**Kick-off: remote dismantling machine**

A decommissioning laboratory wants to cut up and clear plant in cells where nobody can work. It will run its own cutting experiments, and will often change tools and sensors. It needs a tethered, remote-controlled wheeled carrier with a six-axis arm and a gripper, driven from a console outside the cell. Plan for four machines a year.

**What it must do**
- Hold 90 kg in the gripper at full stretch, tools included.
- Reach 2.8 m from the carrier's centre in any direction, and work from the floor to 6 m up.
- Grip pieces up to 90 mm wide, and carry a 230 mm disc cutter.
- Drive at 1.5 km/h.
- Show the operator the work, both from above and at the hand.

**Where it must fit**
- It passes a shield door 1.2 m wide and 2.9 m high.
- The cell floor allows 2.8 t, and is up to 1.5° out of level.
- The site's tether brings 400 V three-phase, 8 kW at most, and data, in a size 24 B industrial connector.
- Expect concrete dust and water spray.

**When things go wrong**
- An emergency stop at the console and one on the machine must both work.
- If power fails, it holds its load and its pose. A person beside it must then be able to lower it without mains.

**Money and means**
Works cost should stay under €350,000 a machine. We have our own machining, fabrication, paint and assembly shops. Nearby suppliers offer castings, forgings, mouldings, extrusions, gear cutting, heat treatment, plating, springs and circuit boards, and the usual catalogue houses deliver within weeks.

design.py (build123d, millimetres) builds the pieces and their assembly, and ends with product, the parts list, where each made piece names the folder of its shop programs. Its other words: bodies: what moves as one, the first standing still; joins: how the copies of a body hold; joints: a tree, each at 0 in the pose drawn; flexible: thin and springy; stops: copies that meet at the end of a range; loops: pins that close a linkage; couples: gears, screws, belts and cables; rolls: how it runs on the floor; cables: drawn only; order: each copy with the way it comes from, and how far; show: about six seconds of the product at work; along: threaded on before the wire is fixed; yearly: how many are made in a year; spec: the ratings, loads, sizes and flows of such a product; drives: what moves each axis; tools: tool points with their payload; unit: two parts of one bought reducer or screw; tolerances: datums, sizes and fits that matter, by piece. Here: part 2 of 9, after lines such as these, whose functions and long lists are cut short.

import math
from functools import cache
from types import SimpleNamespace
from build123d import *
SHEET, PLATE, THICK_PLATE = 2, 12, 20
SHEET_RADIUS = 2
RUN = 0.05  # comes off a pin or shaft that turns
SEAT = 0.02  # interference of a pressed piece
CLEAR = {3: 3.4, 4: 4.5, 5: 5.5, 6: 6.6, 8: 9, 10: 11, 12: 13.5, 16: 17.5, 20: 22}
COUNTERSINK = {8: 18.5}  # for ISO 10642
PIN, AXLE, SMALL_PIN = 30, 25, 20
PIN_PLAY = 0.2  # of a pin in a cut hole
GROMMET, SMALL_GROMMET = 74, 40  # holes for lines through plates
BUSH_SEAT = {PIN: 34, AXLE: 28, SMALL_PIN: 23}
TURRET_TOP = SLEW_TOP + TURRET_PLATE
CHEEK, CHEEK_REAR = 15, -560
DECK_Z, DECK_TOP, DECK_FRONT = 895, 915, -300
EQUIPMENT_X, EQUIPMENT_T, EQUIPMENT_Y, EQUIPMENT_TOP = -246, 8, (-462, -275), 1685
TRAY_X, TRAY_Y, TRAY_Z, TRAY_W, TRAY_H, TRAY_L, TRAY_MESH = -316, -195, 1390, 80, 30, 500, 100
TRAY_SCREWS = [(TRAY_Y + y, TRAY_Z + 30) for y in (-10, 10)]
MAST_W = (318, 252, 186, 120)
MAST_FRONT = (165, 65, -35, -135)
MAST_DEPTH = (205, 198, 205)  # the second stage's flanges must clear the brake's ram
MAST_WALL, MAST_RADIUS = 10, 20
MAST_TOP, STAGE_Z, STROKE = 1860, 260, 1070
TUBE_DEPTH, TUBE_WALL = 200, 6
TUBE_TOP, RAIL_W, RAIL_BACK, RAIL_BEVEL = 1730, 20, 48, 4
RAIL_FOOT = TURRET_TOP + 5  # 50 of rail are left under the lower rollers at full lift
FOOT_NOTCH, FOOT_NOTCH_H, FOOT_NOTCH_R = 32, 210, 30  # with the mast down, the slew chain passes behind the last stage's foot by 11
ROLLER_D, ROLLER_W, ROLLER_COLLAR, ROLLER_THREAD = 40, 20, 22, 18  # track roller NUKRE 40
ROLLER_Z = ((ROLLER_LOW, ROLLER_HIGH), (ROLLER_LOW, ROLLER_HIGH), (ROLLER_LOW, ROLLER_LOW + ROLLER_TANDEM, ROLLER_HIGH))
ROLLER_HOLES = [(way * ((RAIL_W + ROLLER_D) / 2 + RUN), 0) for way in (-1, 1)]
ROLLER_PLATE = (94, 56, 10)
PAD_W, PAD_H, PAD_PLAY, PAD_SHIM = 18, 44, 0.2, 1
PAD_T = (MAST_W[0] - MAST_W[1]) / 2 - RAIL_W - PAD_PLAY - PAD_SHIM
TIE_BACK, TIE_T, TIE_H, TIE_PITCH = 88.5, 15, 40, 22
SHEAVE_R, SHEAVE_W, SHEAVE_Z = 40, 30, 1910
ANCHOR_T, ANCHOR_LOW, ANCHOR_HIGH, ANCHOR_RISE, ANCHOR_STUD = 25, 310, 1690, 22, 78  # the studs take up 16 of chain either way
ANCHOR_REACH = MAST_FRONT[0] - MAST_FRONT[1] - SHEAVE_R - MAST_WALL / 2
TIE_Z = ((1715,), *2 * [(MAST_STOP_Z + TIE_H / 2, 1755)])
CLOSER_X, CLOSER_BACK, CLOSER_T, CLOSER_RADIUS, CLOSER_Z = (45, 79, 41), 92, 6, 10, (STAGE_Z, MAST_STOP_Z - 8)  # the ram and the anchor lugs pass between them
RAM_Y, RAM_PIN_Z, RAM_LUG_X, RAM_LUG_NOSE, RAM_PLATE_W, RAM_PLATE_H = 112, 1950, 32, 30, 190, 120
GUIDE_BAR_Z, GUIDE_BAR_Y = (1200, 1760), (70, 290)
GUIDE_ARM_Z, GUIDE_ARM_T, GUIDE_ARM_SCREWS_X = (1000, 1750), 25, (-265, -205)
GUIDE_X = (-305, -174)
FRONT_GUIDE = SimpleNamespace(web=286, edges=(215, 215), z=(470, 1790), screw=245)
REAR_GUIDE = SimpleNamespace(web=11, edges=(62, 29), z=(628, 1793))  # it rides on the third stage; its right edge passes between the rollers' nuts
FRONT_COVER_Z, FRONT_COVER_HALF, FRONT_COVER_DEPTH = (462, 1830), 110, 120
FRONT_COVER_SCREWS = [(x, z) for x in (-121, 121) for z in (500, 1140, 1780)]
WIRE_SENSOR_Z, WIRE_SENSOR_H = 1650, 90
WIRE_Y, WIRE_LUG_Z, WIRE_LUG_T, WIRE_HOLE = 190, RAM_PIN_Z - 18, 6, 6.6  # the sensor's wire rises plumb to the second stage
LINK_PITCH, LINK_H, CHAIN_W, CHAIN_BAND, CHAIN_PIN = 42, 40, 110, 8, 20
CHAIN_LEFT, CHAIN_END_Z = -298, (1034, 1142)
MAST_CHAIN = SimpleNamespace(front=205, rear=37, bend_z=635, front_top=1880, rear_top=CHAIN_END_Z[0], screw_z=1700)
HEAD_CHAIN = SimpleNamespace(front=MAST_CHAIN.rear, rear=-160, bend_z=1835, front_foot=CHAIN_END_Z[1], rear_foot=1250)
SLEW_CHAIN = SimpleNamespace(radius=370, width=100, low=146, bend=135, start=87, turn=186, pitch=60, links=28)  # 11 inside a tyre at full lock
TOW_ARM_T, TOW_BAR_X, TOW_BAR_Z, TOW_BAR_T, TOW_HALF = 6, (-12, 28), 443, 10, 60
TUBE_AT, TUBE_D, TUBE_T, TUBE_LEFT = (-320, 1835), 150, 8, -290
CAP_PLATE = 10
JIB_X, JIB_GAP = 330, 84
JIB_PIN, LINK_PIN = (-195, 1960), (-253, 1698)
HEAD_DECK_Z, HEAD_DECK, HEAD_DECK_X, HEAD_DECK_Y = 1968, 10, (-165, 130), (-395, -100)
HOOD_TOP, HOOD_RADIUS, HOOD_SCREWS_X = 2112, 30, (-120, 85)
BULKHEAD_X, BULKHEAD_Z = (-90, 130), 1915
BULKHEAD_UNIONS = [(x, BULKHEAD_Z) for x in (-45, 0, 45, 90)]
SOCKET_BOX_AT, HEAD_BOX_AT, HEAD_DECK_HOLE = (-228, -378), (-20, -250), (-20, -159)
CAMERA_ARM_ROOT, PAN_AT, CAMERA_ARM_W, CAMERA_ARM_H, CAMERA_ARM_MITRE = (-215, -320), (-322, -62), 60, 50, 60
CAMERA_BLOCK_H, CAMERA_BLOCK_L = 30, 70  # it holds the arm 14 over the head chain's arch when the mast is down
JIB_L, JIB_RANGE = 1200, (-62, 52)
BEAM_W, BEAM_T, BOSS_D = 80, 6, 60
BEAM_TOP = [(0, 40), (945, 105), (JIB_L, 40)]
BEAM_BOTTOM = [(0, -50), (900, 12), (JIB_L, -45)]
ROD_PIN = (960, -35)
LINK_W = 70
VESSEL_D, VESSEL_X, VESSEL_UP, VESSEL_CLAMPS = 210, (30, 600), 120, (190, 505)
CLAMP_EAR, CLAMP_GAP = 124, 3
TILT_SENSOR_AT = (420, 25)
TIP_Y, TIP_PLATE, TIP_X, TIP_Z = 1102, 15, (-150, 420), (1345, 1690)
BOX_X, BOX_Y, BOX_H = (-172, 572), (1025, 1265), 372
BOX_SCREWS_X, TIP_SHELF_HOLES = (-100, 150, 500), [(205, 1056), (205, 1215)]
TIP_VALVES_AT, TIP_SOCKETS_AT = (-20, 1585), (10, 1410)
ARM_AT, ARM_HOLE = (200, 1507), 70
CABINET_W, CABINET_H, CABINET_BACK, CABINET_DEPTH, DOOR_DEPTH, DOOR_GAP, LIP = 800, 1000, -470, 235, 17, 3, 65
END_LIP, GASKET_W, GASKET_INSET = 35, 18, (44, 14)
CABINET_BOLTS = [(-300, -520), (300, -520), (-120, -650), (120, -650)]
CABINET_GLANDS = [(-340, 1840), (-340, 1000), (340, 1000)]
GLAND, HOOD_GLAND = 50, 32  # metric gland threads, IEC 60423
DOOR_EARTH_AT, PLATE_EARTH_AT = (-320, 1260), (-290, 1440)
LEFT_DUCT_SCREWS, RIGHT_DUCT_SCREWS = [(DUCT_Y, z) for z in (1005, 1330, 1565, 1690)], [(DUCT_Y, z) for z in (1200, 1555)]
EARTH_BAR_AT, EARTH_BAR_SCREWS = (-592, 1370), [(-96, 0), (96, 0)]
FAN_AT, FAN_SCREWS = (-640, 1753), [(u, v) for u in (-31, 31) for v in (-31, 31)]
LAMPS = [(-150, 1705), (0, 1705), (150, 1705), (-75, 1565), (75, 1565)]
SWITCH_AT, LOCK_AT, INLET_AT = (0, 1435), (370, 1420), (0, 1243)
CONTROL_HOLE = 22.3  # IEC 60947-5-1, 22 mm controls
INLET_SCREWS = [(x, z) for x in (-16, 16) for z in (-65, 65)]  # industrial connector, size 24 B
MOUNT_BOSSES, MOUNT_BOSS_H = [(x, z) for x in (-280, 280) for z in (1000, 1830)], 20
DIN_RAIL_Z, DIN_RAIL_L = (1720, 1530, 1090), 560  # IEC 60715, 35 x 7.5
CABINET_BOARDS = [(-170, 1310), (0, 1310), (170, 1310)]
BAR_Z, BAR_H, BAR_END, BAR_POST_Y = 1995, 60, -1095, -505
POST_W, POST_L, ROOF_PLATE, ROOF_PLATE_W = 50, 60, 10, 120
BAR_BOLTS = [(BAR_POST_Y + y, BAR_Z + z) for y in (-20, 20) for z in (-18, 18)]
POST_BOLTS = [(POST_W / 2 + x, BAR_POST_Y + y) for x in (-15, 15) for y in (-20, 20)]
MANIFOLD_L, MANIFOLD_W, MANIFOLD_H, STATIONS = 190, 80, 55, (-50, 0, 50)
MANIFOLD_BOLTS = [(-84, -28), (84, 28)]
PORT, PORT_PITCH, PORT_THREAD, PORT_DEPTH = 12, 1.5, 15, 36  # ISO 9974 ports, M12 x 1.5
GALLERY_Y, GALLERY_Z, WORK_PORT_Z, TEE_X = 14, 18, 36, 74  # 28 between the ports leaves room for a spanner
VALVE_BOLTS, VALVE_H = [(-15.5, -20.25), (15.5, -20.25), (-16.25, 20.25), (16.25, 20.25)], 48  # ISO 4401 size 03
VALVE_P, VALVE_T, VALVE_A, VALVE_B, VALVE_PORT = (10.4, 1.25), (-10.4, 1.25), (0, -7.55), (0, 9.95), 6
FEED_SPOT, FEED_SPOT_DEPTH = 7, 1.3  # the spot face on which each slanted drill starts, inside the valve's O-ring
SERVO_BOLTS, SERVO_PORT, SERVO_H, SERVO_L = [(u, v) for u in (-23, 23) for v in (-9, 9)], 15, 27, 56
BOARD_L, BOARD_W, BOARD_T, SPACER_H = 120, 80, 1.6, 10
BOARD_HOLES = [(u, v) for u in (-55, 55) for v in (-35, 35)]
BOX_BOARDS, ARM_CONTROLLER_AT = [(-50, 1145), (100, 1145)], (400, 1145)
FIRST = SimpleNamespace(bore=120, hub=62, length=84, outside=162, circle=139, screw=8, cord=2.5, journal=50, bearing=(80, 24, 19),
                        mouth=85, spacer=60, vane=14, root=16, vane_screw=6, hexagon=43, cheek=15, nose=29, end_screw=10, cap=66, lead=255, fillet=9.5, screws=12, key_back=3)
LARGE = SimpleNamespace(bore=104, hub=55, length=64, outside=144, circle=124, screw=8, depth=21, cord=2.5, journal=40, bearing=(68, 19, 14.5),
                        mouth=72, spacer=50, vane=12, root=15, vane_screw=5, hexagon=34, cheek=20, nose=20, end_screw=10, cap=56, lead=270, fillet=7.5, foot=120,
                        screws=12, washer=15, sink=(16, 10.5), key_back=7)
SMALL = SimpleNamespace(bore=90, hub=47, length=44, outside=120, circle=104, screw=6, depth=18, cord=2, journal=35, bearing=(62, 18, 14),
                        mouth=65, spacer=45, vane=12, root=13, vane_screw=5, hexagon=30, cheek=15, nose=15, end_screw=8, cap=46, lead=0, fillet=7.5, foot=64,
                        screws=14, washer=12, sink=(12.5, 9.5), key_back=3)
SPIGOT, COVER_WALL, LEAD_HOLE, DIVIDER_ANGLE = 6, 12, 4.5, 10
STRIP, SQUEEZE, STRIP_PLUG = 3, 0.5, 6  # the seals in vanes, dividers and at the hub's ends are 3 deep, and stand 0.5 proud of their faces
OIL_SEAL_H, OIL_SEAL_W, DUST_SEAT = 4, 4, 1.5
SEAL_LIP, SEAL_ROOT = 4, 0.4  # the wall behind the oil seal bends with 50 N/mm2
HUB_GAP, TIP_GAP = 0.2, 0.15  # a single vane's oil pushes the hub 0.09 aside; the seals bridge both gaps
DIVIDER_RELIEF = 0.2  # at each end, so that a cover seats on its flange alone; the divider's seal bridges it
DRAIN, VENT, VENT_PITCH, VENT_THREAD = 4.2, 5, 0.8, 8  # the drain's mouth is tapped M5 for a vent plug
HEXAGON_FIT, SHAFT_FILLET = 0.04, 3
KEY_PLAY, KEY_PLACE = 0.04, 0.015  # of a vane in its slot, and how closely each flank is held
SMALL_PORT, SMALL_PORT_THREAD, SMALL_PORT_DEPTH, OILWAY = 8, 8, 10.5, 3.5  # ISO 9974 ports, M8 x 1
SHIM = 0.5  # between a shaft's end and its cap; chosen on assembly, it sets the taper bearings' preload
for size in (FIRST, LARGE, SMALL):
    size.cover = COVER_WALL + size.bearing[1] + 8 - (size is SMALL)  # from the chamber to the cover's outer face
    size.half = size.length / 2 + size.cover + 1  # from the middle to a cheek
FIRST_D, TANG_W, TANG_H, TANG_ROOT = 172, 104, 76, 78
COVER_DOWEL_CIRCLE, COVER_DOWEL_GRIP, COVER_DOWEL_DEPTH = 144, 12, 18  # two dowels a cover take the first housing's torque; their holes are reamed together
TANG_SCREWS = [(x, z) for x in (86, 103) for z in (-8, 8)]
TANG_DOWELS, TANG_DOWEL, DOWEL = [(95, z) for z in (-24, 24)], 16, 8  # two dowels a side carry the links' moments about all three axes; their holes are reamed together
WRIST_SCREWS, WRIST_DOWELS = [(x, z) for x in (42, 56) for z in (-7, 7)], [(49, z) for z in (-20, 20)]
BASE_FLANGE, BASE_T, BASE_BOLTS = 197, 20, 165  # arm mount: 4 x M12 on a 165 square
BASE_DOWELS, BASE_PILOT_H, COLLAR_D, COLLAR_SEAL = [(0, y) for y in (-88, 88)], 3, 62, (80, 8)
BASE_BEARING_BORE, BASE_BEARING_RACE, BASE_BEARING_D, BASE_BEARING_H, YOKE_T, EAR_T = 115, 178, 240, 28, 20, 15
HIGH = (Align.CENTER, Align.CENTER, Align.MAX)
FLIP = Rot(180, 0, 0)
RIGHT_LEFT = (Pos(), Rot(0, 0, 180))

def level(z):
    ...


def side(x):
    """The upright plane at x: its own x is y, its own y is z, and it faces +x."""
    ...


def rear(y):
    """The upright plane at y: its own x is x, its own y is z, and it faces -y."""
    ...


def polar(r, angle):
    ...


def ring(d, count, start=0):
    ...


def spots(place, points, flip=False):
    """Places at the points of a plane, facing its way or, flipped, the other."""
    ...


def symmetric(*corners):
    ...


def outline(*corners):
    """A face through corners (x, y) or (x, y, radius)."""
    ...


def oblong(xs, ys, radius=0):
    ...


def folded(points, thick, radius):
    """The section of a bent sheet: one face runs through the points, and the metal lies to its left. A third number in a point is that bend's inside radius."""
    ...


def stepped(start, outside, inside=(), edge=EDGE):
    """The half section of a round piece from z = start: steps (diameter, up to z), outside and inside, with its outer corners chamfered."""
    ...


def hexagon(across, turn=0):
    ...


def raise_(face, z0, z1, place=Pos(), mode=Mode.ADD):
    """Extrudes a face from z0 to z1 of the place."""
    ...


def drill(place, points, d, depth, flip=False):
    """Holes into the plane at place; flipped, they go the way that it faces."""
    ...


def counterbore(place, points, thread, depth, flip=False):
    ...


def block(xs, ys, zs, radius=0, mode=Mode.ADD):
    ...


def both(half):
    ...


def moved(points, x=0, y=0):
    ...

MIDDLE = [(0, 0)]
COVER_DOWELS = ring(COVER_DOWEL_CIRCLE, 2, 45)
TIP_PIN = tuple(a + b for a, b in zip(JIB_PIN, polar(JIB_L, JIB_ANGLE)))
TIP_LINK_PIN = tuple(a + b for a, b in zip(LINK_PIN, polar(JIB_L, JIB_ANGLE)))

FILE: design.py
def make_tray_post():
    """Leans forward from the deck to carry the cable tray."""
    front, back, top = TRAY_Y + 30, TRAY_Y - 40, TRAY_Z + 60
    with BuildPart() as part:
        extrude(outline((DECK_FRONT - 50, DECK_TOP), (DECK_FRONT, DECK_TOP), (front, DECK_TOP + 115, 30), (front, top, 8), (back, top, 8), (back, DECK_TOP + 135, 30), (DECK_FRONT - 50, DECK_TOP + 35, 20)), EQUIPMENT_T)
        drill(level(EQUIPMENT_T), TRAY_SCREWS, 5, EQUIPMENT_T)
    return part.part


def manifold_ports():
    """Each mouth, facing outward: both ends of the pressure and tank galleries, a tee from each, and A and B of the three stations."""
    front, back, half = rear(-MANIFOLD_W / 2), rear(MANIFOLD_W / 2), MANIFOLD_L / 2
    ports = {"P3": front * Pos(TEE_X, GALLERY_Z), "T3": back * Pos(-TEE_X, GALLERY_Z) * FLIP}
    for name, y in zip("PT", both(GALLERY_Y)):
        ports |= {f"{name}1": side(-half) * Pos(y, GALLERY_Z) * FLIP, f"{name}2": side(half) * Pos(y, GALLERY_Z)}
    for k, u in enumerate(STATIONS, 1):
        ports |= {f"A{k}": front * Pos(u, WORK_PORT_Z), f"B{k}": back * Pos(u, WORK_PORT_Z) * FLIP}
    return ports


PORTS = manifold_ports()


def port_depth(name):
    return PORT_DEPTH if name[0] in "AB" else MANIFOLD_W / 2 - GALLERY_Y if name[1] == "3" else MANIFOLD_L / 2


def valve_feeds():
    """The mouths of the slanted holes from each valve's P and T down to their galleries, with their lengths."""
    ends = [(Vector(u + x, y, MANIFOLD_H), Vector(u + x, gallery, GALLERY_Z)) for u in STATIONS for (x, y), gallery in zip((VALVE_P, VALVE_T), both(GALLERY_Y))]
    return [(Location(Plane(mouth, z_dir=mouth - foot)), (mouth - foot).length) for mouth, foot in ends]


@cache
def make_manifold():
    """Three valve stations on a pressure and a tank gallery; the work ports open at the sides."""
    top = level(MANIFOLD_H)
    with BuildPart() as part:
        block(both(MANIFOLD_L / 2), both(MANIFOLD_W / 2), (0, MANIFOLD_H))
        counterbore(top, MANIFOLD_BOLTS, 8, MANIFOLD_H)
        for name, mouth in PORTS.items():
            drill(mouth, MIDDLE, PORT, PORT_THREAD)
            drill(mouth, MIDDLE, PORT - PORT_PITCH, port_depth(name))
        for mouth, length in valve_feeds():
            drill(mouth * level(-FEED_SPOT_DEPTH), MIDDLE, FEED_SPOT, FEED_SPOT, flip=True)
            drill(mouth, MIDDLE, VALVE_PORT, length)
        for u in STATIONS:
            drill(top, moved(VALVE_BOLTS, u), 5, 13)
            drill(top, moved([VALVE_A, VALVE_B], u), VALVE_PORT - 0.2, MANIFOLD_H - WORK_PORT_Z + 2)
    return part.part


# ================================================================ mast
def rail_stations(stage):
    """Where the next stage's rail passes this one's pads and rollers, in y and z."""
    return [(MAST_FRONT[stage + 1] - RAIL_BACK, z) for z in ROLLER_Z[stage]]


def tie_sinks(stage):
    """The heads of the ties' screws, facing outward: right, then left, for each tie."""
    x, rows = MAST_W[stage] / 2, [[(MAST_FRONT[stage] - TIE_BACK, tie + z) for z in both(TIE_PITCH / 2)] for tie in TIE_Z[stage]]
    return [at for points in rows for at in spots(side(x), points) + spots(side(-x), points, flip=True)]


def mast_channel(stage, foot):
    """A press-braked channel, open to the rear, with seats for the rollers, windows for the pads, and the holes of its ties."""
    half, front, back = MAST_W[stage] / 2, MAST_FRONT[stage], MAST_FRONT[stage] - MAST_DEPTH[stage]
    with BuildPart() as part:
        raise_(folded([(half, back), (half, front), (-half, front), (-half, back)], MAST_WALL, MAST_RADIUS), foot, MAST_TOP)
        for at in rail_stations(stage):
            drill(side(half), moved(ROLLER_HOLES, *at), ROLLER_COLLAR, 2 * half)
            raise_(pad_outline(PAD_PLAY), -half, half, side(0) * Pos(*at), Mode.SUBTRACT)
        with Locations(*tie_sinks(stage)):
            CounterSinkHole(CLEAR[8] / 2, COUNTERSINK[8] / 2, MAST_WALL, 90)
    return part.part


def make_fixed_mast():
    front = rear(MAST_FRONT[0] - MAST_WALL)
    with BuildPart() as part:
        add(mast_channel(0, TURRET_TOP))
        drill(front, FRONT_COVER_SCREWS + [(x, WIRE_SENSOR_Z) for x in both(45)], 5, MAST_WALL)
        drill(front, [(0, 300)], 80, MAST_WALL)  # the lift cylinder's two hoses and its switch's cable
    return part.part


def make_second_stage():
    return mast_channel(1, STAGE_Z)


def make_third_stage_right():
    """This channel is too narrow for the brake: two angles are seam-welded along its web"""
    with BuildPart() as part:
        add(mast_channel(2, STAGE_Z))
        split(bisect_by=Plane.YZ)
    return part.part


def make_third_stage_left():
    with BuildPart() as part:
        add(mirror(make_third_stage_right(), Plane.YZ, mode=Mode.PRIVATE))
    return part.part


def make_last_stage():
    """Its foot is notched at the rear for the slew chain."""
    half = (MAST_W[3] / 2, TUBE_DEPTH / 2)
    with BuildPart() as part:
        block(both(half[0]), both(half[1]), (0, TUBE_TOP - STAGE_Z), 2 * TUBE_WALL)
        block(both(half[0] - TUBE_WALL), both(half[1] - TUBE_WALL), (0, TUBE_TOP - STAGE_Z), TUBE_WALL, Mode.SUBTRACT)
        raise_(oblong((-TUBE_DEPTH, FOOT_NOTCH - half[1]), both(FOOT_NOTCH_H), FOOT_NOTCH_R), *both(half[0]), side(0), Mode.SUBTRACT)
    return part.part


def make_foot_closer():
    """An angle, welded into the last stage's notch so that its foot stays a closed box for the slewing torque; y = 0 is the tube's rear face"""
    half, back, top = MAST_W[3] / 2 - TUBE_WALL, FOOT_NOTCH + CLOSER_T, FOOT_NOTCH_H + CLOSER_T
    with BuildPart() as part:
        raise_(folded([(TUBE_WALL, top), (back, top), (back, 0)], CLOSER_T, CLOSER_RADIUS), -half, half, side(0))
        block(both(half), (TUBE_WALL, TUBE_DEPTH), (0, top + CLOSER_T), TUBE_WALL + 1, Mode.INTERSECT)
    return part.part


def mast_closer(stage):
    """An angle, welded along web and flange: it makes a closed cell of the channel's corner, which carries the slewing torque. The left one is turned over."""
    x, front = CLOSER_X[stage], MAST_FRONT[stage]
    section = folded([(x, front - MAST_WALL), (x, front - CLOSER_BACK), (MAST_W[stage] / 2 - MAST_WALL, front - CLOSER_BACK)], CLOSER_T, CLOSER_RADIUS)
    with BuildPart() as part:
        raise_(section, *both((CLOSER_Z[1] - CLOSER_Z[0]) / 2))
    return part.part


@cache
def make_fixed_closer():
    return mast_closer(0)


@cache
def make_second_closer():
    return mast_closer(1)


@cache
def make_third_closer():
    return mast_closer(2)


def rail_section():
    """The stage's wall lies at -x."""
    half = RAIL_W / 2
    return [(-half, RAIL_BEVEL - half), (RAIL_BEVEL - half, -half), (half, -half), (half, half), (RAIL_BEVEL - half, half), (-half, half - RAIL_BEVEL)]


@cache
def make_guide_rail():
    """Wear steel of 450 HB, which a roller first dents at 2000 N/mm2: the rated load gives 930, and the stalled slew 1550.
    The seams lie sunk in the two bevels, under the rollers' path; the three running faces stay bright."""
    with BuildPart() as part:
        extrude(outline(*rail_section()), MAST_TOP - RAIL_FOOT)
    return part.part


def pad_outline(play=0):
    return oblong(both(PAD_W / 2 + play), both(PAD_H / 2 + play), 3)


@cache
def make_guide_pad():
    """It sits in a window of the wall, and comes out behind the roller plate."""
    with BuildPart() as part:
        extrude(pad_outline(), PAD_T)
    return part.part


@cache
def make_pad_shim():
    """More are laid in as the pad wears."""
    with BuildPart() as part:
        extrude(pad_outline(), PAD_SHIM)
    return part.part


@cache
def make_roller_plate():
    """Backs the pad, and doubles the wall under both rollers' nuts."""
    length, width, thick = ROLLER_PLATE
    with BuildPart() as part:
        block(both(length / 2), both(width / 2), (0, thick), 10)
        drill(level(thick), ROLLER_HOLES, ROLLER_COLLAR + 0.4, thick)
    return part.part


def mast_tie(stage):
    """Keeps a channel's flanges from spreading under side load. It goes in once the next stage's anchors have passed; the lower one is that stage's end stop."""
    half = MAST_W[stage] / 2 - MAST_WALL
    with BuildPart() as part:
        block(both(half), both(TIE_T / 2), both(TIE_H / 2))
        for turn in RIGHT_LEFT:
            drill(turn * side(half), [(0, z) for z in both(TIE_PITCH / 2)], 8, 20)
    return part.part


def make_long_tie():
    return mast_tie(0)


@cache
def make_middle_tie():
    return mast_tie(1)


@cache
def make_short_tie():
    return mast_tie(2)


@cache
def make_anchor_lug():
    """Welded to a stage's web at y = 0."""
    with BuildPart() as part:
        extrude(outline(*symmetric((17, 0), (14, ANCHOR_REACH + 15, 12))), ANCHOR_T)
        drill(level(ANCHOR_T), [(0, ANCHOR_REACH)], CLEAR[12], ANCHOR_T)
    return part.part


def make_ram_plate():
    """Takes the ram lugs' moment out to the second stage's flanges."""
    with BuildPart() as part:
        block(both(RAM_PLATE_W / 2), (MAST_TOP - RAM_PLATE_H, MAST_TOP), (0, THICK_PLATE), 5)
    return part.part


@cache
def make_ram_lug():
    """It lies on the ram plate and hooks over the web, whose outer face is at x = 0."""
    x, foot = RAM_Y - MAST_FRONT[1], MAST_TOP - RAM_PLATE_H + 8
    with BuildPart() as part:
        extrude(outline((THICK_PLATE, foot), (THICK_PLATE + 15, foot), (x + RAM_LUG_NOSE, RAM_PIN_Z - 30, 30), (x + RAM_LUG_NOSE, RAM_PIN_Z + 40, 28), (-32, SHEAVE_Z + 28, 20), (-32, MAST_TOP), (THICK_PLATE, MAST_TOP)), PLATE)
        drill(level(PLATE), [(-MAST_WALL / 2, SHEAVE_Z), (x, RAM_PIN_Z)], AXLE + PIN_PLAY, PLATE)
    return part.part


def make_wire_lug():
    """Welded across the ram lugs' noses; the draw-wire sensor's clip hooks into its hole."""
    half, nose = RAM_LUG_X + PLATE, RAM_Y + RAM_LUG_NOSE
    with BuildPart() as part:
        extrude(outline(*symmetric((half, nose), (half, nose + 12, 6), (10, WIRE_Y + 12, 10))), WIRE_LUG_T)
        drill(level(WIRE_LUG_T), [(0, WIRE_Y)], WIRE_HOLE, WIRE_LUG_T)
    return part.part


def make_sheave_lug():
    """It hooks over the third stage's web from behind; the web's outer face is at x = 0."""
    foot = MAST_TOP - 80
    with BuildPart() as part:
        extrude(outline((-MAST_WALL, foot), (-MAST_WALL, MAST_TOP), (22, MAST_TOP), (22, SHEAVE_Z + 28, 20), (-32, SHEAVE_Z + 28, 20), (-MAST_WALL - 15, foot)), PLATE)
        drill(level(PLATE), [(-MAST_WALL / 2, SHEAVE_Z)], AXLE + PIN_PLAY, PLATE)
    return part.part


@cache
def make_sheave():
    with BuildPart() as part:
        revolve(stepped(0, [(2 * SHEAVE_R + 6, 6), (2 * SHEAVE_R - 12, SHEAVE_W - 6), (2 * SHEAVE_R + 6, SHEAVE_W)], [(BUSH_SEAT[AXLE], SHEAVE_W)]))
    return part.part


@cache
def make_guide_bar():
    with BuildPart() as part:
        block(GUIDE_BAR_Y, both(20), (0, CHEEK), 4)
        drill(level(CHEEK), [(FRONT_GUIDE.screw, 0)], 6, CHEEK)
    return part.part


@cache
def make_guide_arm():
    """From the third stage forward past the outer stages and the head chain, to the rear guide."""
    root, web = -MAST_W[2] / 2, REAR_GUIDE.web
    with BuildPart() as part:
        extrude(outline((root, -150), (-142, -150, 10), (-158, -128, 10), (-158, -95, 20), (-190, -48, 20), (-190, web), (-295, web), (-295, web - 20, 5), (-220, -28, 15), (-220, -48, 20),
                        (-184, -100, 10), (-184, -200, 25), (root, -200)), GUIDE_ARM_T)
        drill(rear(web), [(x, GUIDE_ARM_T / 2) for x in GUIDE_ARM_SCREWS_X], 5, 15, flip=True)
    return part.part


def chain_guide(guide):
    left, right = GUIDE_X
    corners = [(left, guide.edges[0]), (left, guide.web), (right, guide.web), (right, guide.edges[1])]
    with BuildPart() as part:
        raise_(folded(corners if guide.web < guide.edges[0] else corners[::-1], SHEET, SHEET_RADIUS), *guide.z)
    return part.part


def make_rear_guide():
    with BuildPart() as part:
        add(chain_guide(REAR_GUIDE))
        drill(rear(REAR_GUIDE.web), GUIDE_ARM_SCREWS, CLEAR[5], SHEET)
        drill(rear(REAR_GUIDE.web), CHAIN_END_SCREWS, CLEAR[6], SHEET)
    return part.part


MAST_CHAIN_SCREWS = [(CHAIN_LEFT + CHAIN_W / 2 + x, MAST_CHAIN.screw_z) for x in both(25)]
HEAD_CHAIN_SCREWS = [(CHAIN_LEFT + CHAIN_W / 2 + x, HEAD_CHAIN.rear_foot + 15) for x in both(25)]
CHAIN_END_SCREWS = [(x, z) for x, _ in MAST_CHAIN_SCREWS for z in (CHAIN_END_Z[0] + 20, CHAIN_END_Z[1] - 20)]
GUIDE_ARM_SCREWS = [(x, z + GUIDE_ARM_T / 2) for z in GUIDE_ARM_Z for x in GUIDE_ARM_SCREWS_X]
TOW_SCREWS = [(0, SLEW_CHAIN.radius + y) for y in both(TOW_HALF)]


def make_front_guide():
    with BuildPart() as part:
        add(chain_guide(FRONT_GUIDE))
        drill(side(GUIDE_X[1]), [(FRONT_GUIDE.screw, z) for z in GUIDE_BAR_Z], CLEAR[6], SHEET)
        drill(side(GUIDE_X[0] + SHEET), [(FRONT_GUIDE.screw, z) for z in GUIDE_BAR_Z], 12, SHEET)  # for the driver
        drill(rear(FRONT_GUIDE.web - SHEET), MAST_CHAIN_SCREWS, CLEAR[6], SHEET)
    return part.part


def make_tow_arm():
    """Keeps the slew chain's upper run down, clear of the mast chain."""
    with BuildPart() as part:
        extrude(outline((-MAST_W[0] / 2 - CHEEK, 20), (-MAST_W[0] / 2 - CHEEK, 110), (-330, 205, 10), (-425, 160, 10), (-425, 85, 10), (-300, 85, 30)), TOW_ARM_T)
    return part.part


def make_tow_bar():
    """Carries the slew chain's upper end round with the turret"""
    end = TOW_SCREWS[1][1] + 12
    with BuildPart() as part:
        extrude(outline((TOW_BAR_X[0], MAST_FRONT[0]), (TOW_BAR_X[1], MAST_FRONT[0]), (TOW_BAR_X[1], end, 8), (TOW_BAR_X[0], end, 8)), TOW_BAR_T)
        drill(level(TOW_BAR_T), TOW_SCREWS, CLEAR[6], TOW_BAR_T)
    return part.part


def make_front_cover():
    y, half, lip = MAST_FRONT[0], FRONT_COVER_HALF, FRONT_COVER_HALF + 30
    hat = symmetric((lip, y + SHEET), (half, y + SHEET), (half, y + FRONT_COVER_DEPTH))
    with BuildPart() as part:
        raise_(folded(hat, SHEET, SHEET_RADIUS), *FRONT_COVER_Z)
        drill(rear(y), FRONT_COVER_SCREWS, CLEAR[5], SHEET)
    return part.part


# ================================================================ head
def make_stage_cap():
    with BuildPart() as part:
        block(both(MAST_W[3] / 2), (TUBE_AT[0] - TUBE_D / 2, MAST_FRONT[3]), (0, CAP_PLATE), 2 * TUBE_WALL)
        drill(level(CAP_PLATE), [(0, -200)], 50, CAP_PLATE)
    return part.part


@cache
def make_head_saddle():
    """Its front backs the last stage's rail up to the top rollers."""
    y, z = TUBE_AT
    foot = TUBE_TOP + CAP_PLATE
    with BuildPart() as part:
        extrude(outline((y - 68, foot), (y + 170, foot), (y + 170, MAST_TOP, 10), (y + 105, MAST_TOP, 10), (y + 80, z - 5), (y + 60, z - 5), (y - 68, z - 25)), PLATE)
        drill(level(PLATE), [TUBE_AT], TUBE_D, PLATE)
    return part.part


def make_head_tube():
    with BuildPart() as part:
        revolve(stepped(TUBE_LEFT, [(TUBE_D, JIB_X + JIB_GAP / 2)], [(TUBE_D - 2 * TUBE_T, JIB_X + JIB_GAP / 2)], edge=0))
    return part.part


def head_plate():
    (y, z), (ay, az), (by, bz) = TUBE_AT, JIB_PIN, LINK_PIN
    with BuildPart() as part:
        extrude(outline((y - 125, z - 10, 80), (y - 30, z + 100, 100), (ay - 25, az + 38, 40), (ay + 40, az + 38, 36), (ay + 40, az - 30, 20), (ay - 10, az - 70, 30),
                        (by + 45, bz - 38, 30), (by - 35, bz - 38, 30)), PLATE)
        drill(level(PLATE), [JIB_PIN, LINK_PIN], PIN + PIN_PLAY, PLATE)
    return part.part


def make_inner_head_plate():
    with BuildPart() as part:
        add(head_plate())
        drill(level(PLATE), [TUBE_AT], TUBE_D + 0.4, PLATE)
    return part.part


def make_outer_head_plate():
    with BuildPart() as part:
        add(head_plate())
        with BuildSketch(), Locations(*moved([(15, -12), (15, 33)], *TUBE_AT)):
            SlotOverall(66, 26)
        extrude(amount=PLATE, mode=Mode.SUBTRACT)
    return part.part


def make_tube_end_plate():
    """Closes the tube's left end, and reaches down to the head chain's bracket."""
    y, z = TUBE_AT
    with BuildPart() as part:
        extrude(outline((y - 82, z + 82, 80), (y + 82, z + 82, 80), (y + 82, z - 30, 40), (y + 137, z - 80, 8), (y + 137, z - 130, 4), (y + 10, z - 110, 30), (y - 82, z - 60, 70)), PLATE)
        with BuildSketch(), Locations((y + 55, z - 88)):
            SlotOverall(70, 20, rotation=-10)
        extrude(amount=PLATE, mode=Mode.SUBTRACT)
    return part.part


def make_chain_bracket():
    """It hangs from the tube's end plate, and the head chain's rear leg lies against it."""
    right, foot, top = CHAIN_LEFT + CHAIN_W, HEAD_CHAIN.rear_foot - 5, TUBE_AT[1] - 88
    with BuildPart() as part:
        extrude(outline((TUBE_LEFT, foot, 4), (right, foot, 4), (right, top, 4), (TUBE_LEFT, top), (TUBE_LEFT, top - 82, 4), (right - 45, top - 130, 30), (right - 45, foot + 70, 30), (TUBE_LEFT, foot + 40, 4)), CHEEK)
        drill(level(CHEEK), HEAD_CHAIN_SCREWS, CLEAR[6], CHEEK)
    return part.part


@cache
def make_deck_post():
    y, z = TUBE_AT
    with BuildPart() as part:
        extrude(outline((y - 60, z + 35), (y + 62, z + 35), (y + 150, HEAD_DECK_Z - 12), (y + 150, HEAD_DECK_Z), (y - 60, HEAD_DECK_Z)), PLATE)
        block((y - 47, y + 70), (z + 87, HEAD_DECK_Z - 12), (0, PLATE), 12, Mode.SUBTRACT)  # hoses
        drill(level(PLATE), [TUBE_AT], TUBE_D, PLATE)
    return part.part


def make_bulkhead_plate():
    with BuildPart() as part:
        block(BULKHEAD_X, (TUBE_AT[1] - 5, BULKHEAD_Z + 32), (0, 8), 12)
        drill(level(8), BULKHEAD_UNIONS, 16.5, 8)
    return part.part


SOCKET_BOX_SCREWS = moved([(-32, 0), (32, 0)], *SOCKET_BOX_AT)
HEAD_BOX_SCREWS = moved([(-75, 0), (75, 0)], *HEAD_BOX_AT)


def make_head_deck():
    (x0, x1), (y0, y1) = HEAD_DECK_X, HEAD_DECK_Y
    with BuildPart() as part:
        extrude(outline((x0 - 105, y0, 10), (x1, y0), (x1, y1), (x0, y1), (x0, y0 + 150, 10), (x0 - 105, y0 + 150, 10)), HEAD_DECK)
        drill(level(HEAD_DECK), [HEAD_DECK_HOLE], GROMMET, HEAD_DECK)
        drill(level(HEAD_DECK), HEAD_BOX_SCREWS, 5, HEAD_DECK)
        drill(level(HEAD_DECK), SOCKET_BOX_SCREWS, CLEAR[5], HEAD_DECK)
        for y, flip in ((y0, False), (y1, True)):
            drill(rear(y), [(x, HEAD_DECK / 2) for x in HOOD_SCREWS_X], 5, 14, flip)
    return part.part


HOOD_Y = (HEAD_DECK_Y[0] - SHEET, HEAD_DECK_Y[1] + SHEET)


def make_head_hood():
    """A sheet bent over rear, top and front; drawn in y and z, along x."""
    (y0, y1), (x0, x1), foot = HOOD_Y, HEAD_DECK_X, HEAD_DECK_Z - 4
    with BuildPart() as part:
        extrude(folded([(y1, foot), (y1, HOOD_TOP), (y0, HOOD_TOP), (y0, foot)], SHEET, HOOD_RADIUS), x1 - x0)
        drill(side(y1), [(HEAD_DECK_Z + HEAD_DECK / 2, x - x0) for x in HOOD_SCREWS_X], CLEAR[5], y1 - y0)
    return part.part


HOOD_GLAND_AT = (HEAD_BOX_AT[1] + 50, HEAD_DECK_Z + HEAD_DECK + 85)


@cache
def make_head_hood_end():
    (y0, y1), foot, top = HEAD_DECK_Y, HEAD_DECK_Z + HEAD_DECK, HOOD_TOP - SHEET
    with BuildPart() as part:
        extrude(outline((y0, foot), (y1, foot), (y1, top, HOOD_RADIUS), (y0, top, HOOD_RADIUS)), SHEET)
        drill(level(SHEET), [HOOD_GLAND_AT], HOOD_GLAND + 0.5, SHEET)  # camera and lamp cables
    return part.part


CAMERA_REACH = round(math.dist(CAMERA_ARM_ROOT, PAN_AT))


def make_camera_arm():
    """A tube along x from its root, mitred under the pan head."""
    half, wall = (CAMERA_ARM_W / 2, CAMERA_ARM_H / 2), 4
    with BuildPart() as part:
        raise_(oblong(both(half[0]), both(half[1]), 2 * wall), -35, CAMERA_REACH + 70, side(0))
        raise_(oblong(both(half[0] - wall), both(half[1] - wall), wall), -35, CAMERA_REACH + 70, side(0), Mode.SUBTRACT)
        split(bisect_by=Plane((CAMERA_REACH + 25, 0, 0), z_dir=(-1, 0, math.tan(math.radians(CAMERA_ARM_MITRE)))))
        drill(level(half[1]), [(CAMERA_REACH, 0)], CLEAR[12], wall)
    return part.part


def make_camera_block():
    with BuildPart() as part:
        block(both(CAMERA_BLOCK_L / 2), both(CAMERA_ARM_W / 2), (0, CAMERA_BLOCK_H))
    return part.part


# ================================================================ jib
JIB_ENDS = [(0, 0), (JIB_L, 0)]


def along_line(a, b, x):
    return x, a[1] + (b[1] - a[1]) * (x - a[0]) / (b[0] - a[0])


@cache
def make_beam_side():
    (x, y), top, bottom = ROD_PIN, BEAM_TOP, BEAM_BOTTOM
    with BuildPart() as part:
        extrude(outline((*along_line(*bottom[:2], -44), 42), (*along_line(*bottom[:2], x - 90), 30), (x - 30, y - 32, 28), (x + 40, y - 32, 28), (*along_line(*bottom[1:], x + 110), 30),
                        (*along_line(*bottom[1:], JIB_L + 42), 36), (*along_line(*top[1:], JIB_L + 42), 44), (*top[1], 16), (*along_line(*top[:2], -44), 42)), BEAM_T)
        drill(level(BEAM_T), JIB_ENDS, BOSS_D + 0.4, BEAM_T)
        drill(level(BEAM_T), [ROD_PIN], PIN + PIN_PLAY, BEAM_T)
        drill(level(BEAM_T), moved([(-22, 0), (22, 0)], *TILT_SENSOR_AT), 5, BEAM_T)
    return part.part


def beam_flange(line, way):
    points = [along_line(*line[:2], 45), line[1], along_line(*line[1:], JIB_L - 45)]
    with BuildPart() as part:
        extrude(folded(points[::way], BEAM_T, 10), BEAM_W - 2 * BEAM_T)
    return part.part


def make_top_flange():
    return beam_flange(BEAM_TOP, -1)


def make_bottom_flange():
    return beam_flange(BEAM_BOTTOM, 1)


@cache
def make_beam_boss():
    length = JIB_GAP - 1
    with BuildPart() as part:
        revolve(stepped(0, [(BOSS_D, length)], [(BUSH_SEAT[PIN], 30), (PIN + 1, length - 30), (BUSH_SEAT[PIN], length)]))
    return part.part


@cache
def make_lower_link():
    with BuildPart() as part:
        with BuildSketch(), Locations((JIB_L / 2, 0)):
            SlotCenterToCenter(JIB_L, LINK_W)
        extrude(amount=THICK_PLATE)
        drill(level(THICK_PLATE), JIB_ENDS, BUSH_SEAT[PIN], THICK_PLATE)
    return part.part


@cache
def make_vessel_saddle():
    """The lower half of a clamp, about the vessel's axis."""
    r, top = VESSEL_D / 2, -CLAMP_GAP / 2
    with BuildPart() as part:
        extrude(outline(*symmetric((BEAM_W / 2 - 8, -VESSEL_UP), (r - 20, 18 - r, 90), (r + 8, -35, 20), (CLAMP_EAR + 12, -24, 4), (CLAMP_EAR + 12, top))), THICK_PLATE)
        drill(level(THICK_PLATE), MIDDLE, VESSEL_D, THICK_PLATE)
        drill(rear(top), [(x, THICK_PLATE / 2) for x in both(CLAMP_EAR)], 8, 19, flip=True)
    return part.part


@cache
def make_vessel_strap():
    r, foot = VESSEL_D / 2, CLAMP_GAP / 2
    with BuildPart() as part:
        with BuildSketch():
            Circle(r + 10)
            Rectangle(2 * CLAMP_EAR + 24, 2 * (foot + 14))
            Circle(r, mode=Mode.SUBTRACT)
            split(bisect_by=Plane.XZ.offset(-foot), keep=Keep.BOTTOM)
        extrude(amount=THICK_PLATE)
        drill(rear(foot), [(x, THICK_PLATE / 2) for x in both(CLAMP_EAR)], CLEAR[8], 14)
    return part.part


# ================================================================ tip frame
@cache
def make_tip_cheek():
    (y, z), (ly, lz), front = TIP_PIN, TIP_LINK_PIN, TIP_Y - TIP_PLATE
    with BuildPart() as part:
        extrude(outline((front, TIP_Z[0]), (front, TIP_Z[1]), (y + 48, TIP_Z[1]), (y + 30, z + 42, 25), (y - 30, z + 42, 35), (ly - 38, z - 70, 40), (ly - 38, lz - 20, 35), (ly + 15, TIP_Z[0], 35)), PLATE)
        drill(level(PLATE), [TIP_PIN, TIP_LINK_PIN], PIN + PIN_PLAY, PLATE)
    return part.part


ARM_BOLTS_SQUARE = [(u, v) for u in both(BASE_BOLTS / 2) for v in both(BASE_BOLTS / 2)]
TIP_SOCKET_SCREWS = moved([(-112, 0), (112, 0)], *TIP_SOCKETS_AT)

def make_tip_plate():
    (x0, x1), (z0, z1), top = TIP_X, TIP_Z, level(TIP_PLATE)
    with BuildPart() as part:
        extrude(outline((x0, z0, 70), (x1, z0, 15), (x1, z1), (x0, z1)), TIP_PLATE)
        block((140, 265), (z1 - 78, z1 - 22), (0, TIP_PLATE), 10, Mode.SUBTRACT)  # the arm's hoses and cable
        drill(top, [ARM_AT], ARM_HOLE, TIP_PLATE)
        drill(top, moved(ARM_BOLTS_SQUARE, *ARM_AT), 12, TIP_PLATE)
        drill(top, moved([(y, x) for x, y in BASE_DOWELS], *ARM_AT), DOWEL - SEAT, TIP_PLATE)
        drill(top, moved(MANIFOLD_BOLTS, *TIP_VALVES_AT), 8, TIP_PLATE)
        drill(top, TIP_SOCKET_SCREWS, 5, TIP_PLATE)
    return part.part


ARM_CONTROLLER_SCREWS = moved([(-132, 0), (132, 0)], *ARM_CONTROLLER_AT)


def make_tip_shelf():
    y0, y1 = BOX_Y[0] + SHEET, BOX_Y[1] - SHEET
    with BuildPart() as part:
        block(BOX_X, (y0, y1), (0, PLATE))
        top = level(PLATE)
        drill(top, TIP_SHELF_HOLES, SMALL_GROMMET, PLATE)
        drill(top, [p for at in BOX_BOARDS for p in moved(BOARD_HOLES, *at)], 3, PLATE)
        drill(top, ARM_CONTROLLER_SCREWS, 5, PLATE)
        for y, flip in ((y0, False), (y1, True)):
            drill(rear(y), [(x, PLATE / 2) for x in BOX_SCREWS_X], 5, 14, flip)
    return part.part


def make_tip_box():
    """Its top and both ends; drawn in x and z, along -y."""
    (left, right), foot, top = BOX_X, TIP_Z[1] + PLATE, TIP_Z[1] + BOX_H
    with BuildPart() as part:
        extrude(folded([(right, foot), (right, top), (left, top), (left, foot)], SHEET, SHEET_RADIUS), BOX_Y[1] - BOX_Y[0] - 2 * SHEET)
    return part.part


@cache
def make_tip_box_side():
    with BuildPart() as part:
        block(BOX_X, (TIP_Z[1], TIP_Z[1] + BOX_H), (0, SHEET), SHEET + SHEET_RADIUS)
        drill(level(SHEET), [(x, TIP_Z[1] + PLATE / 2) for x in BOX_SCREWS_X], CLEAR[5], SHEET)
    return part.part


# ================================================================ cabinet
CABINET_Y = (CABINET_BACK - CABINET_DEPTH, CABINET_BACK)
CABINET_TOP = DECK_TOP + CABINET_H
LEFT_WALL_SCREWS = LEFT_DUCT_SCREWS + moved(EARTH_BAR_SCREWS, *EARTH_BAR_AT)
RIGHT_WALL_SCREWS = RIGHT_DUCT_SCREWS + moved(FAN_SCREWS, *FAN_AT)


def make_cabinet_body():
    half, (mouth, back) = CABINET_W / 2, CABINET_Y
    with BuildPart() as part:
        raise_(folded(symmetric((half - LIP, mouth), (half, mouth), (half, back)), SHEET, SHEET_RADIUS), DECK_TOP + SHEET, CABINET_TOP - SHEET)
        drill(rear(back - SHEET), CABINET_GLANDS, GLAND + 0.5, SHEET)
        drill(side(SHEET - half), LEFT_WALL_SCREWS, CLEAR[5], SHEET)
        drill(side(half), RIGHT_WALL_SCREWS, CLEAR[5], SHEET)
        drill(rear(mouth), [LOCK_AT], CLEAR[8], SHEET)
    return part.part


def cabinet_end(bolts, thread):
    with BuildPart() as part:
        block(both(CABINET_W / 2), CABINET_Y, (0, SHEET), SHEET + SHEET_RADIUS)
        drill(level(SHEET), bolts, CLEAR[thread], SHEET)
    return part.part


def make_cabinet_floor():
    return cabinet_end(CABINET_BOLTS, 10)


def make_cabinet_roof():
    return cabinet_end(POST_BOLTS, 8)


def make_cabinet_door():
    """A tray; its outer face is at z = 0 and its flanges go down."""
    half, (z0, z1), corner = CABINET_W / 2, (DECK_TOP, CABINET_TOP), SHEET + SHEET_RADIUS
    with BuildPart() as part:
        raise_(folded([(half, -DOOR_DEPTH), (half, 0), (-half, 0), (-half, -DOOR_DEPTH)], SHEET, SHEET_RADIUS), corner - z1, -corner - z0, rear(0))
        raise_(folded([(z1, -DOOR_DEPTH), (z1, 0), (z0, 0), (z0, -DOOR_DEPTH)], SHEET, SHEET_RADIUS), corner - half, half - corner, side(0))
        drill(level(0), LAMPS + [SWITCH_AT, LOCK_AT], CONTROL_HOLE, SHEET)
        drill(level(0), moved(INLET_SCREWS, *INLET_AT), CLEAR[4], SHEET)
        raise_(oblong(both(17.5), both(56), 3), -SHEET, 0, Pos(*INLET_AT), Mode.SUBTRACT)
    return part.part


@cache
def make_mounting_boss():
    with BuildPart() as part:
        revolve(stepped(0, [(20, MOUNT_BOSS_H)]))
        drill(level(MOUNT_BOSS_H), MIDDLE, 8, MOUNT_BOSS_H)
    return part.part


DIN_RAIL_SCREWS = [(x, z) for z in DIN_RAIL_Z for x in both(DIN_RAIL_L / 2 - 12)]


def make_mounting_plate():
    with BuildPart() as part:
        block(both(305), (DECK_TOP + 55, CABINET_TOP - 55), (0, 3), 5)
        drill(level(3), MOUNT_BOSSES, CLEAR[8], 3)
        drill(level(3), DIN_RAIL_SCREWS + [PLATE_EARTH_AT], CLEAR[5], 3)
        drill(level(3), [p for at in CABINET_BOARDS for p in moved(BOARD_HOLES, *at)], 3, 3)
    return part.part


@cache
def make_valve_driver_board():
    with BuildPart() as part:
        block(both(BOARD_L / 2), both(BOARD_W / 2), (0, BOARD_T))
        drill(level(BOARD_T), BOARD_HOLES, 3.2, BOARD_T)
    return part.part


def make_bar_post():
    with BuildPart() as part:
        block((0, POST_W), (BAR_POST_Y - POST_L / 2, BAR_POST_Y + POST_L / 2), (CABINET_TOP, BAR_Z + BAR_H / 2))
        drill(side(0), BAR_BOLTS, 8, 20, flip=True)
        drill(level(CABINET_TOP), POST_BOLTS, 8, 20, flip=True)
    return part.part


def make_roof_plate():
    """Under the roof from wall to wall; it takes the tether's pull from the post."""
    back = CABINET_BACK - SHEET
    with BuildPart() as part:
        block(both(CABINET_W / 2 - SHEET), (back - ROOF_PLATE_W, back), (0, ROOF_PLATE), 5)
        drill(level(ROOF_PLATE), POST_BOLTS, CLEAR[8], ROOF_PLATE)
    return part.part


@cache
def make_cabinet_lip():
    """Closes the frame that the door's gasket bears on, above and below."""
    with BuildPart() as part:
        block(both(CABINET_W / 2 - LIP), (0, END_LIP), (0, SHEET))
    return part.part


def make_tether_bar():
    with BuildPart() as part:
        block((BAR_END, BAR_POST_Y + POST_L / 2), (BAR_Z - BAR_H / 2, BAR_Z + BAR_H / 2), (0, PLATE), 4)
        drill(level(PLATE), BAR_BOLTS, CLEAR[8], PLATE)
        drill(level(PLATE), [(BAR_END + 22, BAR_Z)], 10, PLATE)
    return part.part


# ================================================================ vane actuators: the axis is z, the foot points along +x
def cover_bolts(size):
    return ring(size.circle, size.screws, 0 if size is FIRST else 180 / size.screws)


def vane_screws(size):
    return [(0, z) for z in both(size.length * 5 / 16)]


def chamber(size, count):
    """The bore less the dividers, which stay standing. The first lies on +x."""
    dividers = (0, 180)[:count]
    roots = [polar(size.bore / 2, angle + flank) for angle in dividers for flank in both(DIVIDER_ANGLE)]
    with BuildSketch() as sketch:
        Circle(size.bore / 2)
        for angle in dividers:
            add(outline((0, 0), *[polar(size.bore, angle + flank) for flank in both(DIVIDER_ANGLE)]), mode=Mode.SUBTRACT)
        Circle(size.hub / 2 + HUB_GAP)
        fillet([sketch.vertices().sort_by_distance((*root, 0))[0] for root in roots], size.fillet)
    return sketch.sketch


RECESS = SPIGOT + DIVIDER_RELIEF


def oil_ports(size, angle, reach, points):
    """From a flat at the given reach to either side of the divider behind it."""
    drill(Rot(0, 0, angle) * side(reach), points, OILWAY, reach - size.bore / 2 + 9)


def small_ports(place, points):
    drill(place, points, SMALL_PORT, SMALL_PORT_THREAD)
    drill(place, points, SMALL_PORT - 1, SMALL_PORT_DEPTH)


def divider_strip(size, start, short=0):
    """The outline of a divider's seal on its end face, from the given radius out to the bore; its groove stops just short."""
    return oblong((start, size.bore / 2 - short), both(STRIP / 2), STRIP / 2 - 0.01)


def divider_notch(size):
    return oblong((size.hub / 2 - 2, size.hub / 2 + STRIP), both(STRIP / 2))


def actuator_housing(size, profile, dividers, reach):
    """The servo valve sits over the first divider, on a flat at the given reach."""
    half, turn = size.length / 2 + SPIGOT, Rot(0, 0, dividers[0])
    with BuildPart() as part:
        raise_(profile, -half, half)
        raise_(chamber(size, len(dividers)), -half, half, turn, Mode.SUBTRACT)
        for face in (turn * level(half), turn * level(-half) * FLIP):
            drill(face, MIDDLE, size.bore, RECESS)
            drill(face, MIDDLE, size.bore + 2.8 * size.cord, 0.8 * size.cord)  # O-ring recess
            if size is not FIRST:
                drill(face, cover_bolts(size), size.screw, size.depth)
        for angle in dividers:  # the groove of its seal runs along the tip and over both ends
            raise_(divider_notch(size), -half, half, Rot(0, 0, angle), Mode.SUBTRACT)
            for face in (Pos(), FLIP):
                raise_(divider_strip(size, 0, 0.05), size.length / 2 - STRIP, half, Rot(0, 0, angle) * face, Mode.SUBTRACT)
        drill(turn * side(reach), SERVO_BOLTS, 5, 12)
        oil_ports(size, dividers[0], reach, [(u, 0) for u in both(SERVO_PORT)])
    return part.part


def large_housing(dividers):
    r, tang = LARGE.outside / 2, TANG_W / 2
    profile = outline((-r, -r, 44), (45, -r, 12), (r, -tang, 10), (LARGE.foot, -tang, 3), (LARGE.foot, tang, 3), (r, tang, 10), (45, r, 12), (-r, r, 44))
    with BuildPart() as part:
        add(actuator_housing(LARGE, profile, dividers, r))
        for way in (-1, 1):
            drill(rear(way * tang), TANG_SCREWS, 8, 20, flip=way > 0)
            drill(rear(way * tang), TANG_DOWELS, TANG_DOWEL - SEAT, 26, flip=way > 0)
    return part.part


def first_housing_section():
    half, groove = FIRST.length / 2 + SPIGOT, (FIRST.bore + 2.8 * FIRST.cord, 0.8 * FIRST.cord)
    return stepped(-half, [(FIRST_D, half)], [(groove[0], groove[1] - half), (FIRST.bore, RECESS - half), (FIRST.hub + 2 * HUB_GAP, half - RECESS), (FIRST.bore, half - groove[1]), (groove[0], half)], edge=0)


def make_first_housing():
    """Round, with a flat for the valve; twelve tie bolts pass from the base flange to the base bearing."""
    height = FIRST.length + 2 * SPIGOT
    with BuildSketch() as profile:
        Circle(FIRST_D / 2)
        add(oblong(both(FIRST_D), (FIRST.outside / 2, FIRST_D)), mode=Mode.SUBTRACT)
    with BuildPart() as part:
        add(actuator_housing(FIRST, profile.sketch, [90], FIRST.outside / 2))
        drill(level(height / 2), cover_bolts(FIRST), CLEAR[FIRST.screw], height)
        for face in (level(height / 2), FLIP * level(height / 2)):
            drill(face, COVER_DOWELS, DOWEL - SEAT, COVER_DOWEL_DEPTH)
    return part.part


def make_elbow_housing():
    return large_housing([90])


def make_shoulder_housing():
    return large_housing([90, 270])


@cache
def make_wrist_housing():
    r = SMALL.outside / 2
    with BuildPart() as part:
        add(actuator_housing(SMALL, outline((-r, -r, r - 2), (SMALL.foot, -r, 3), (SMALL.foot, r, 3), (-r, r, r - 2)), [0], SMALL.foot))
        for way in (-1, 1):
            drill(rear(way * r), WRIST_SCREWS, 6, 17, flip=way > 0)
            drill(rear(way * r), WRIST_DOWELS, DOWEL - SEAT, 18, flip=way > 0)
    return part.part


def cover_section(size):
    """z = 0 is the chamber's wall. From there: hub seal, oil seal, drain, bearing, and a mouth for the resolver or the grease seal.
    The first cover's spigot centres the base bearing or the base flange; the others have a seat for the dust seal."""
    outer, width, _ = size.bearing
    outside = [(size.bore - RUN, SPIGOT), (size.outside - 1, size.cover)]
    inside = [(size.hub + STRIP, STRIP), (size.journal + 2 * OIL_SEAL_H, STRIP + OIL_SEAL_W), (size.journal + 0.2, STRIP + OIL_SEAL_W + SEAL_LIP), (outer - 8, COVER_WALL), (outer - SEAT, COVER_WALL + width - 1)]
    if size is FIRST:
        outside.append((BASE_BEARING_BORE - RUN, size.cover + BASE_PILOT_H))
        inside += [(size.mouth, size.cover), (YOKE_HUB + 2, size.cover + BASE_PILOT_H)]
    else:
        inside += [(size.mouth, size.cover - DUST_SEAT), (size.mouth + 8, size.cover)]
    return stepped(0, outside, inside, edge=0.3)


def actuator_cover(size):
    with BuildPart() as part:
        revolve(cover_section(size))
        floor = part.edges().filter_by(GeomType.CIRCLE).filter_by_position(Axis.Z, STRIP + OIL_SEAL_W - 0.01, STRIP + OIL_SEAL_W + 0.01)
        fillet(floor.sort_by(SortBy.RADIUS)[-1], SEAL_ROOT)
        drill(level(size.cover), cover_bolts(size), CLEAR[size.screw], size.cover)
        if size is FIRST:
            drill(level(size.cover), COVER_DOWELS, DOWEL - SEAT, size.cover)
        else:
            drill(level(size.cover), cover_bolts(size), *size.sink)
        drill(lead_hole(size), MIDDLE, LEAD_HOLE, (size.outside - size.mouth) / 2 + 1)  # the resolver's lead is potted in it; a grease seal covers it
        drill(drain_hole(size), MIDDLE, DRAIN, drain_depth(size))  # what weeps past the oil seal leaves here, short of the bearing
        drill(drain_hole(size), MIDDLE, VENT, VENT_THREAD)
        with Locations(drain_hole(size) * level(-drain_depth(size))):
            Cone(0, DRAIN / 2, 0.3 * DRAIN, align=HIGH, mode=Mode.SUBTRACT)
    return part.part


def lead_hole(size):
    return Rot(0, 0, size.lead) * side(size.outside / 2) * Pos(0, size.cover - 5)


def drain_depth(size):
    return (size.outside - size.bearing[0]) / 2 + 6


def drain_hole(size):
    return Rot(0, 0, size.lead + 180) * side(size.outside / 2) * Pos(0, COVER_WALL - 2.5)


@cache
def make_first_cover():
    return actuator_cover(FIRST)


@cache
def make_large_cover():
    return actuator_cover(LARGE)


@cache
def make_small_cover():
    return actuator_cover(SMALL)


def shaft_steps(size):
    """Where the shaft begins, and its diameters with their ends."""
    hub = size.length / 2 - RUN
    return SHIM - size.half - size.cheek, [(size.journal, -hub), (size.hub, hub), (size.journal, size.half + size.nose - SHIM)]


def shaft_section(size):
    """The journals meet the hub in a fillet, and a chamfer leads each hexagon in."""
    start, ((journal, _), (hub, shoulder), (_, end)) = shaft_steps(size)

    def half(way, tip):
        return [(hub / 2, way * shoulder), (journal / 2, way * shoulder, SHAFT_FILLET), (journal / 2, tip - way * 2), (size.hexagon / 2 - 0.5, tip), (0, tip)]
    return half(-1, start)[::-1] + half(1, end)


def slot_floor(size):
    return size.journal / 2 + SHAFT_FILLET


def tongue(size, play=0):
    """The vane's root, which sits in the shaft like a parallel key."""
    return oblong(both((size.vane + play) / 2), both(size.length / 2 - size.key_back + 2 * play), (size.vane + play) / 2 - 1)


def key_flanks(size, vanes=1, play=0):
    """The flanks of the tongue and of its slot carry the torque."""
    x = (size.hub / 2 - size.root + slot_floor(size)) / 2
    return {"features": [{"at": [way * x, y, 0], "place": KEY_PLACE} for way in (1, -1)[:vanes] for y in both((size.vane + play) / 2)]}


def vane_shaft(size, vanes):
    """Hardened to 40 HRC and ground. The first vane's slot faces +x. Each end is a tapped hexagon, pressed into its cheek."""
    start, steps = shaft_steps(size)
    with BuildPart() as part:
        revolve(Plane.XZ * outline(*shaft_section(size)))
        with BuildSketch(mode=Mode.PRIVATE) as waste:
            Circle(size.hub / 2)
            add(hexagon(size.hexagon + HEXAGON_FIT), mode=Mode.SUBTRACT)
        for face, end in ((Pos(), steps[-1][1]), (FLIP, -start)):
            raise_(waste.sketch, size.half - SHIM, end, face, Mode.SUBTRACT)
            drill(face * level(end), MIDDLE, size.end_screw, 2.6 * size.end_screw)
        for k in range(vanes):
            axis = Rot(0, 0, 180 * k) * side(0)
            raise_(oblong(both((size.vane + KEY_PLAY) / 2), both(size.length / 2)), slot_floor(size), size.hub / 2, axis, Mode.SUBTRACT)
            raise_(tongue(size, KEY_PLAY), size.hub / 2 - size.root, slot_floor(size), axis, Mode.SUBTRACT)
            drill(axis * level(size.hub / 2 - size.root), vane_screws(size), size.vane_screw, 2.3 * size.vane_screw)
    return part.part


def make_first_shaft():
    return vane_shaft(FIRST, 1)


def make_elbow_shaft():
    return vane_shaft(LARGE, 1)
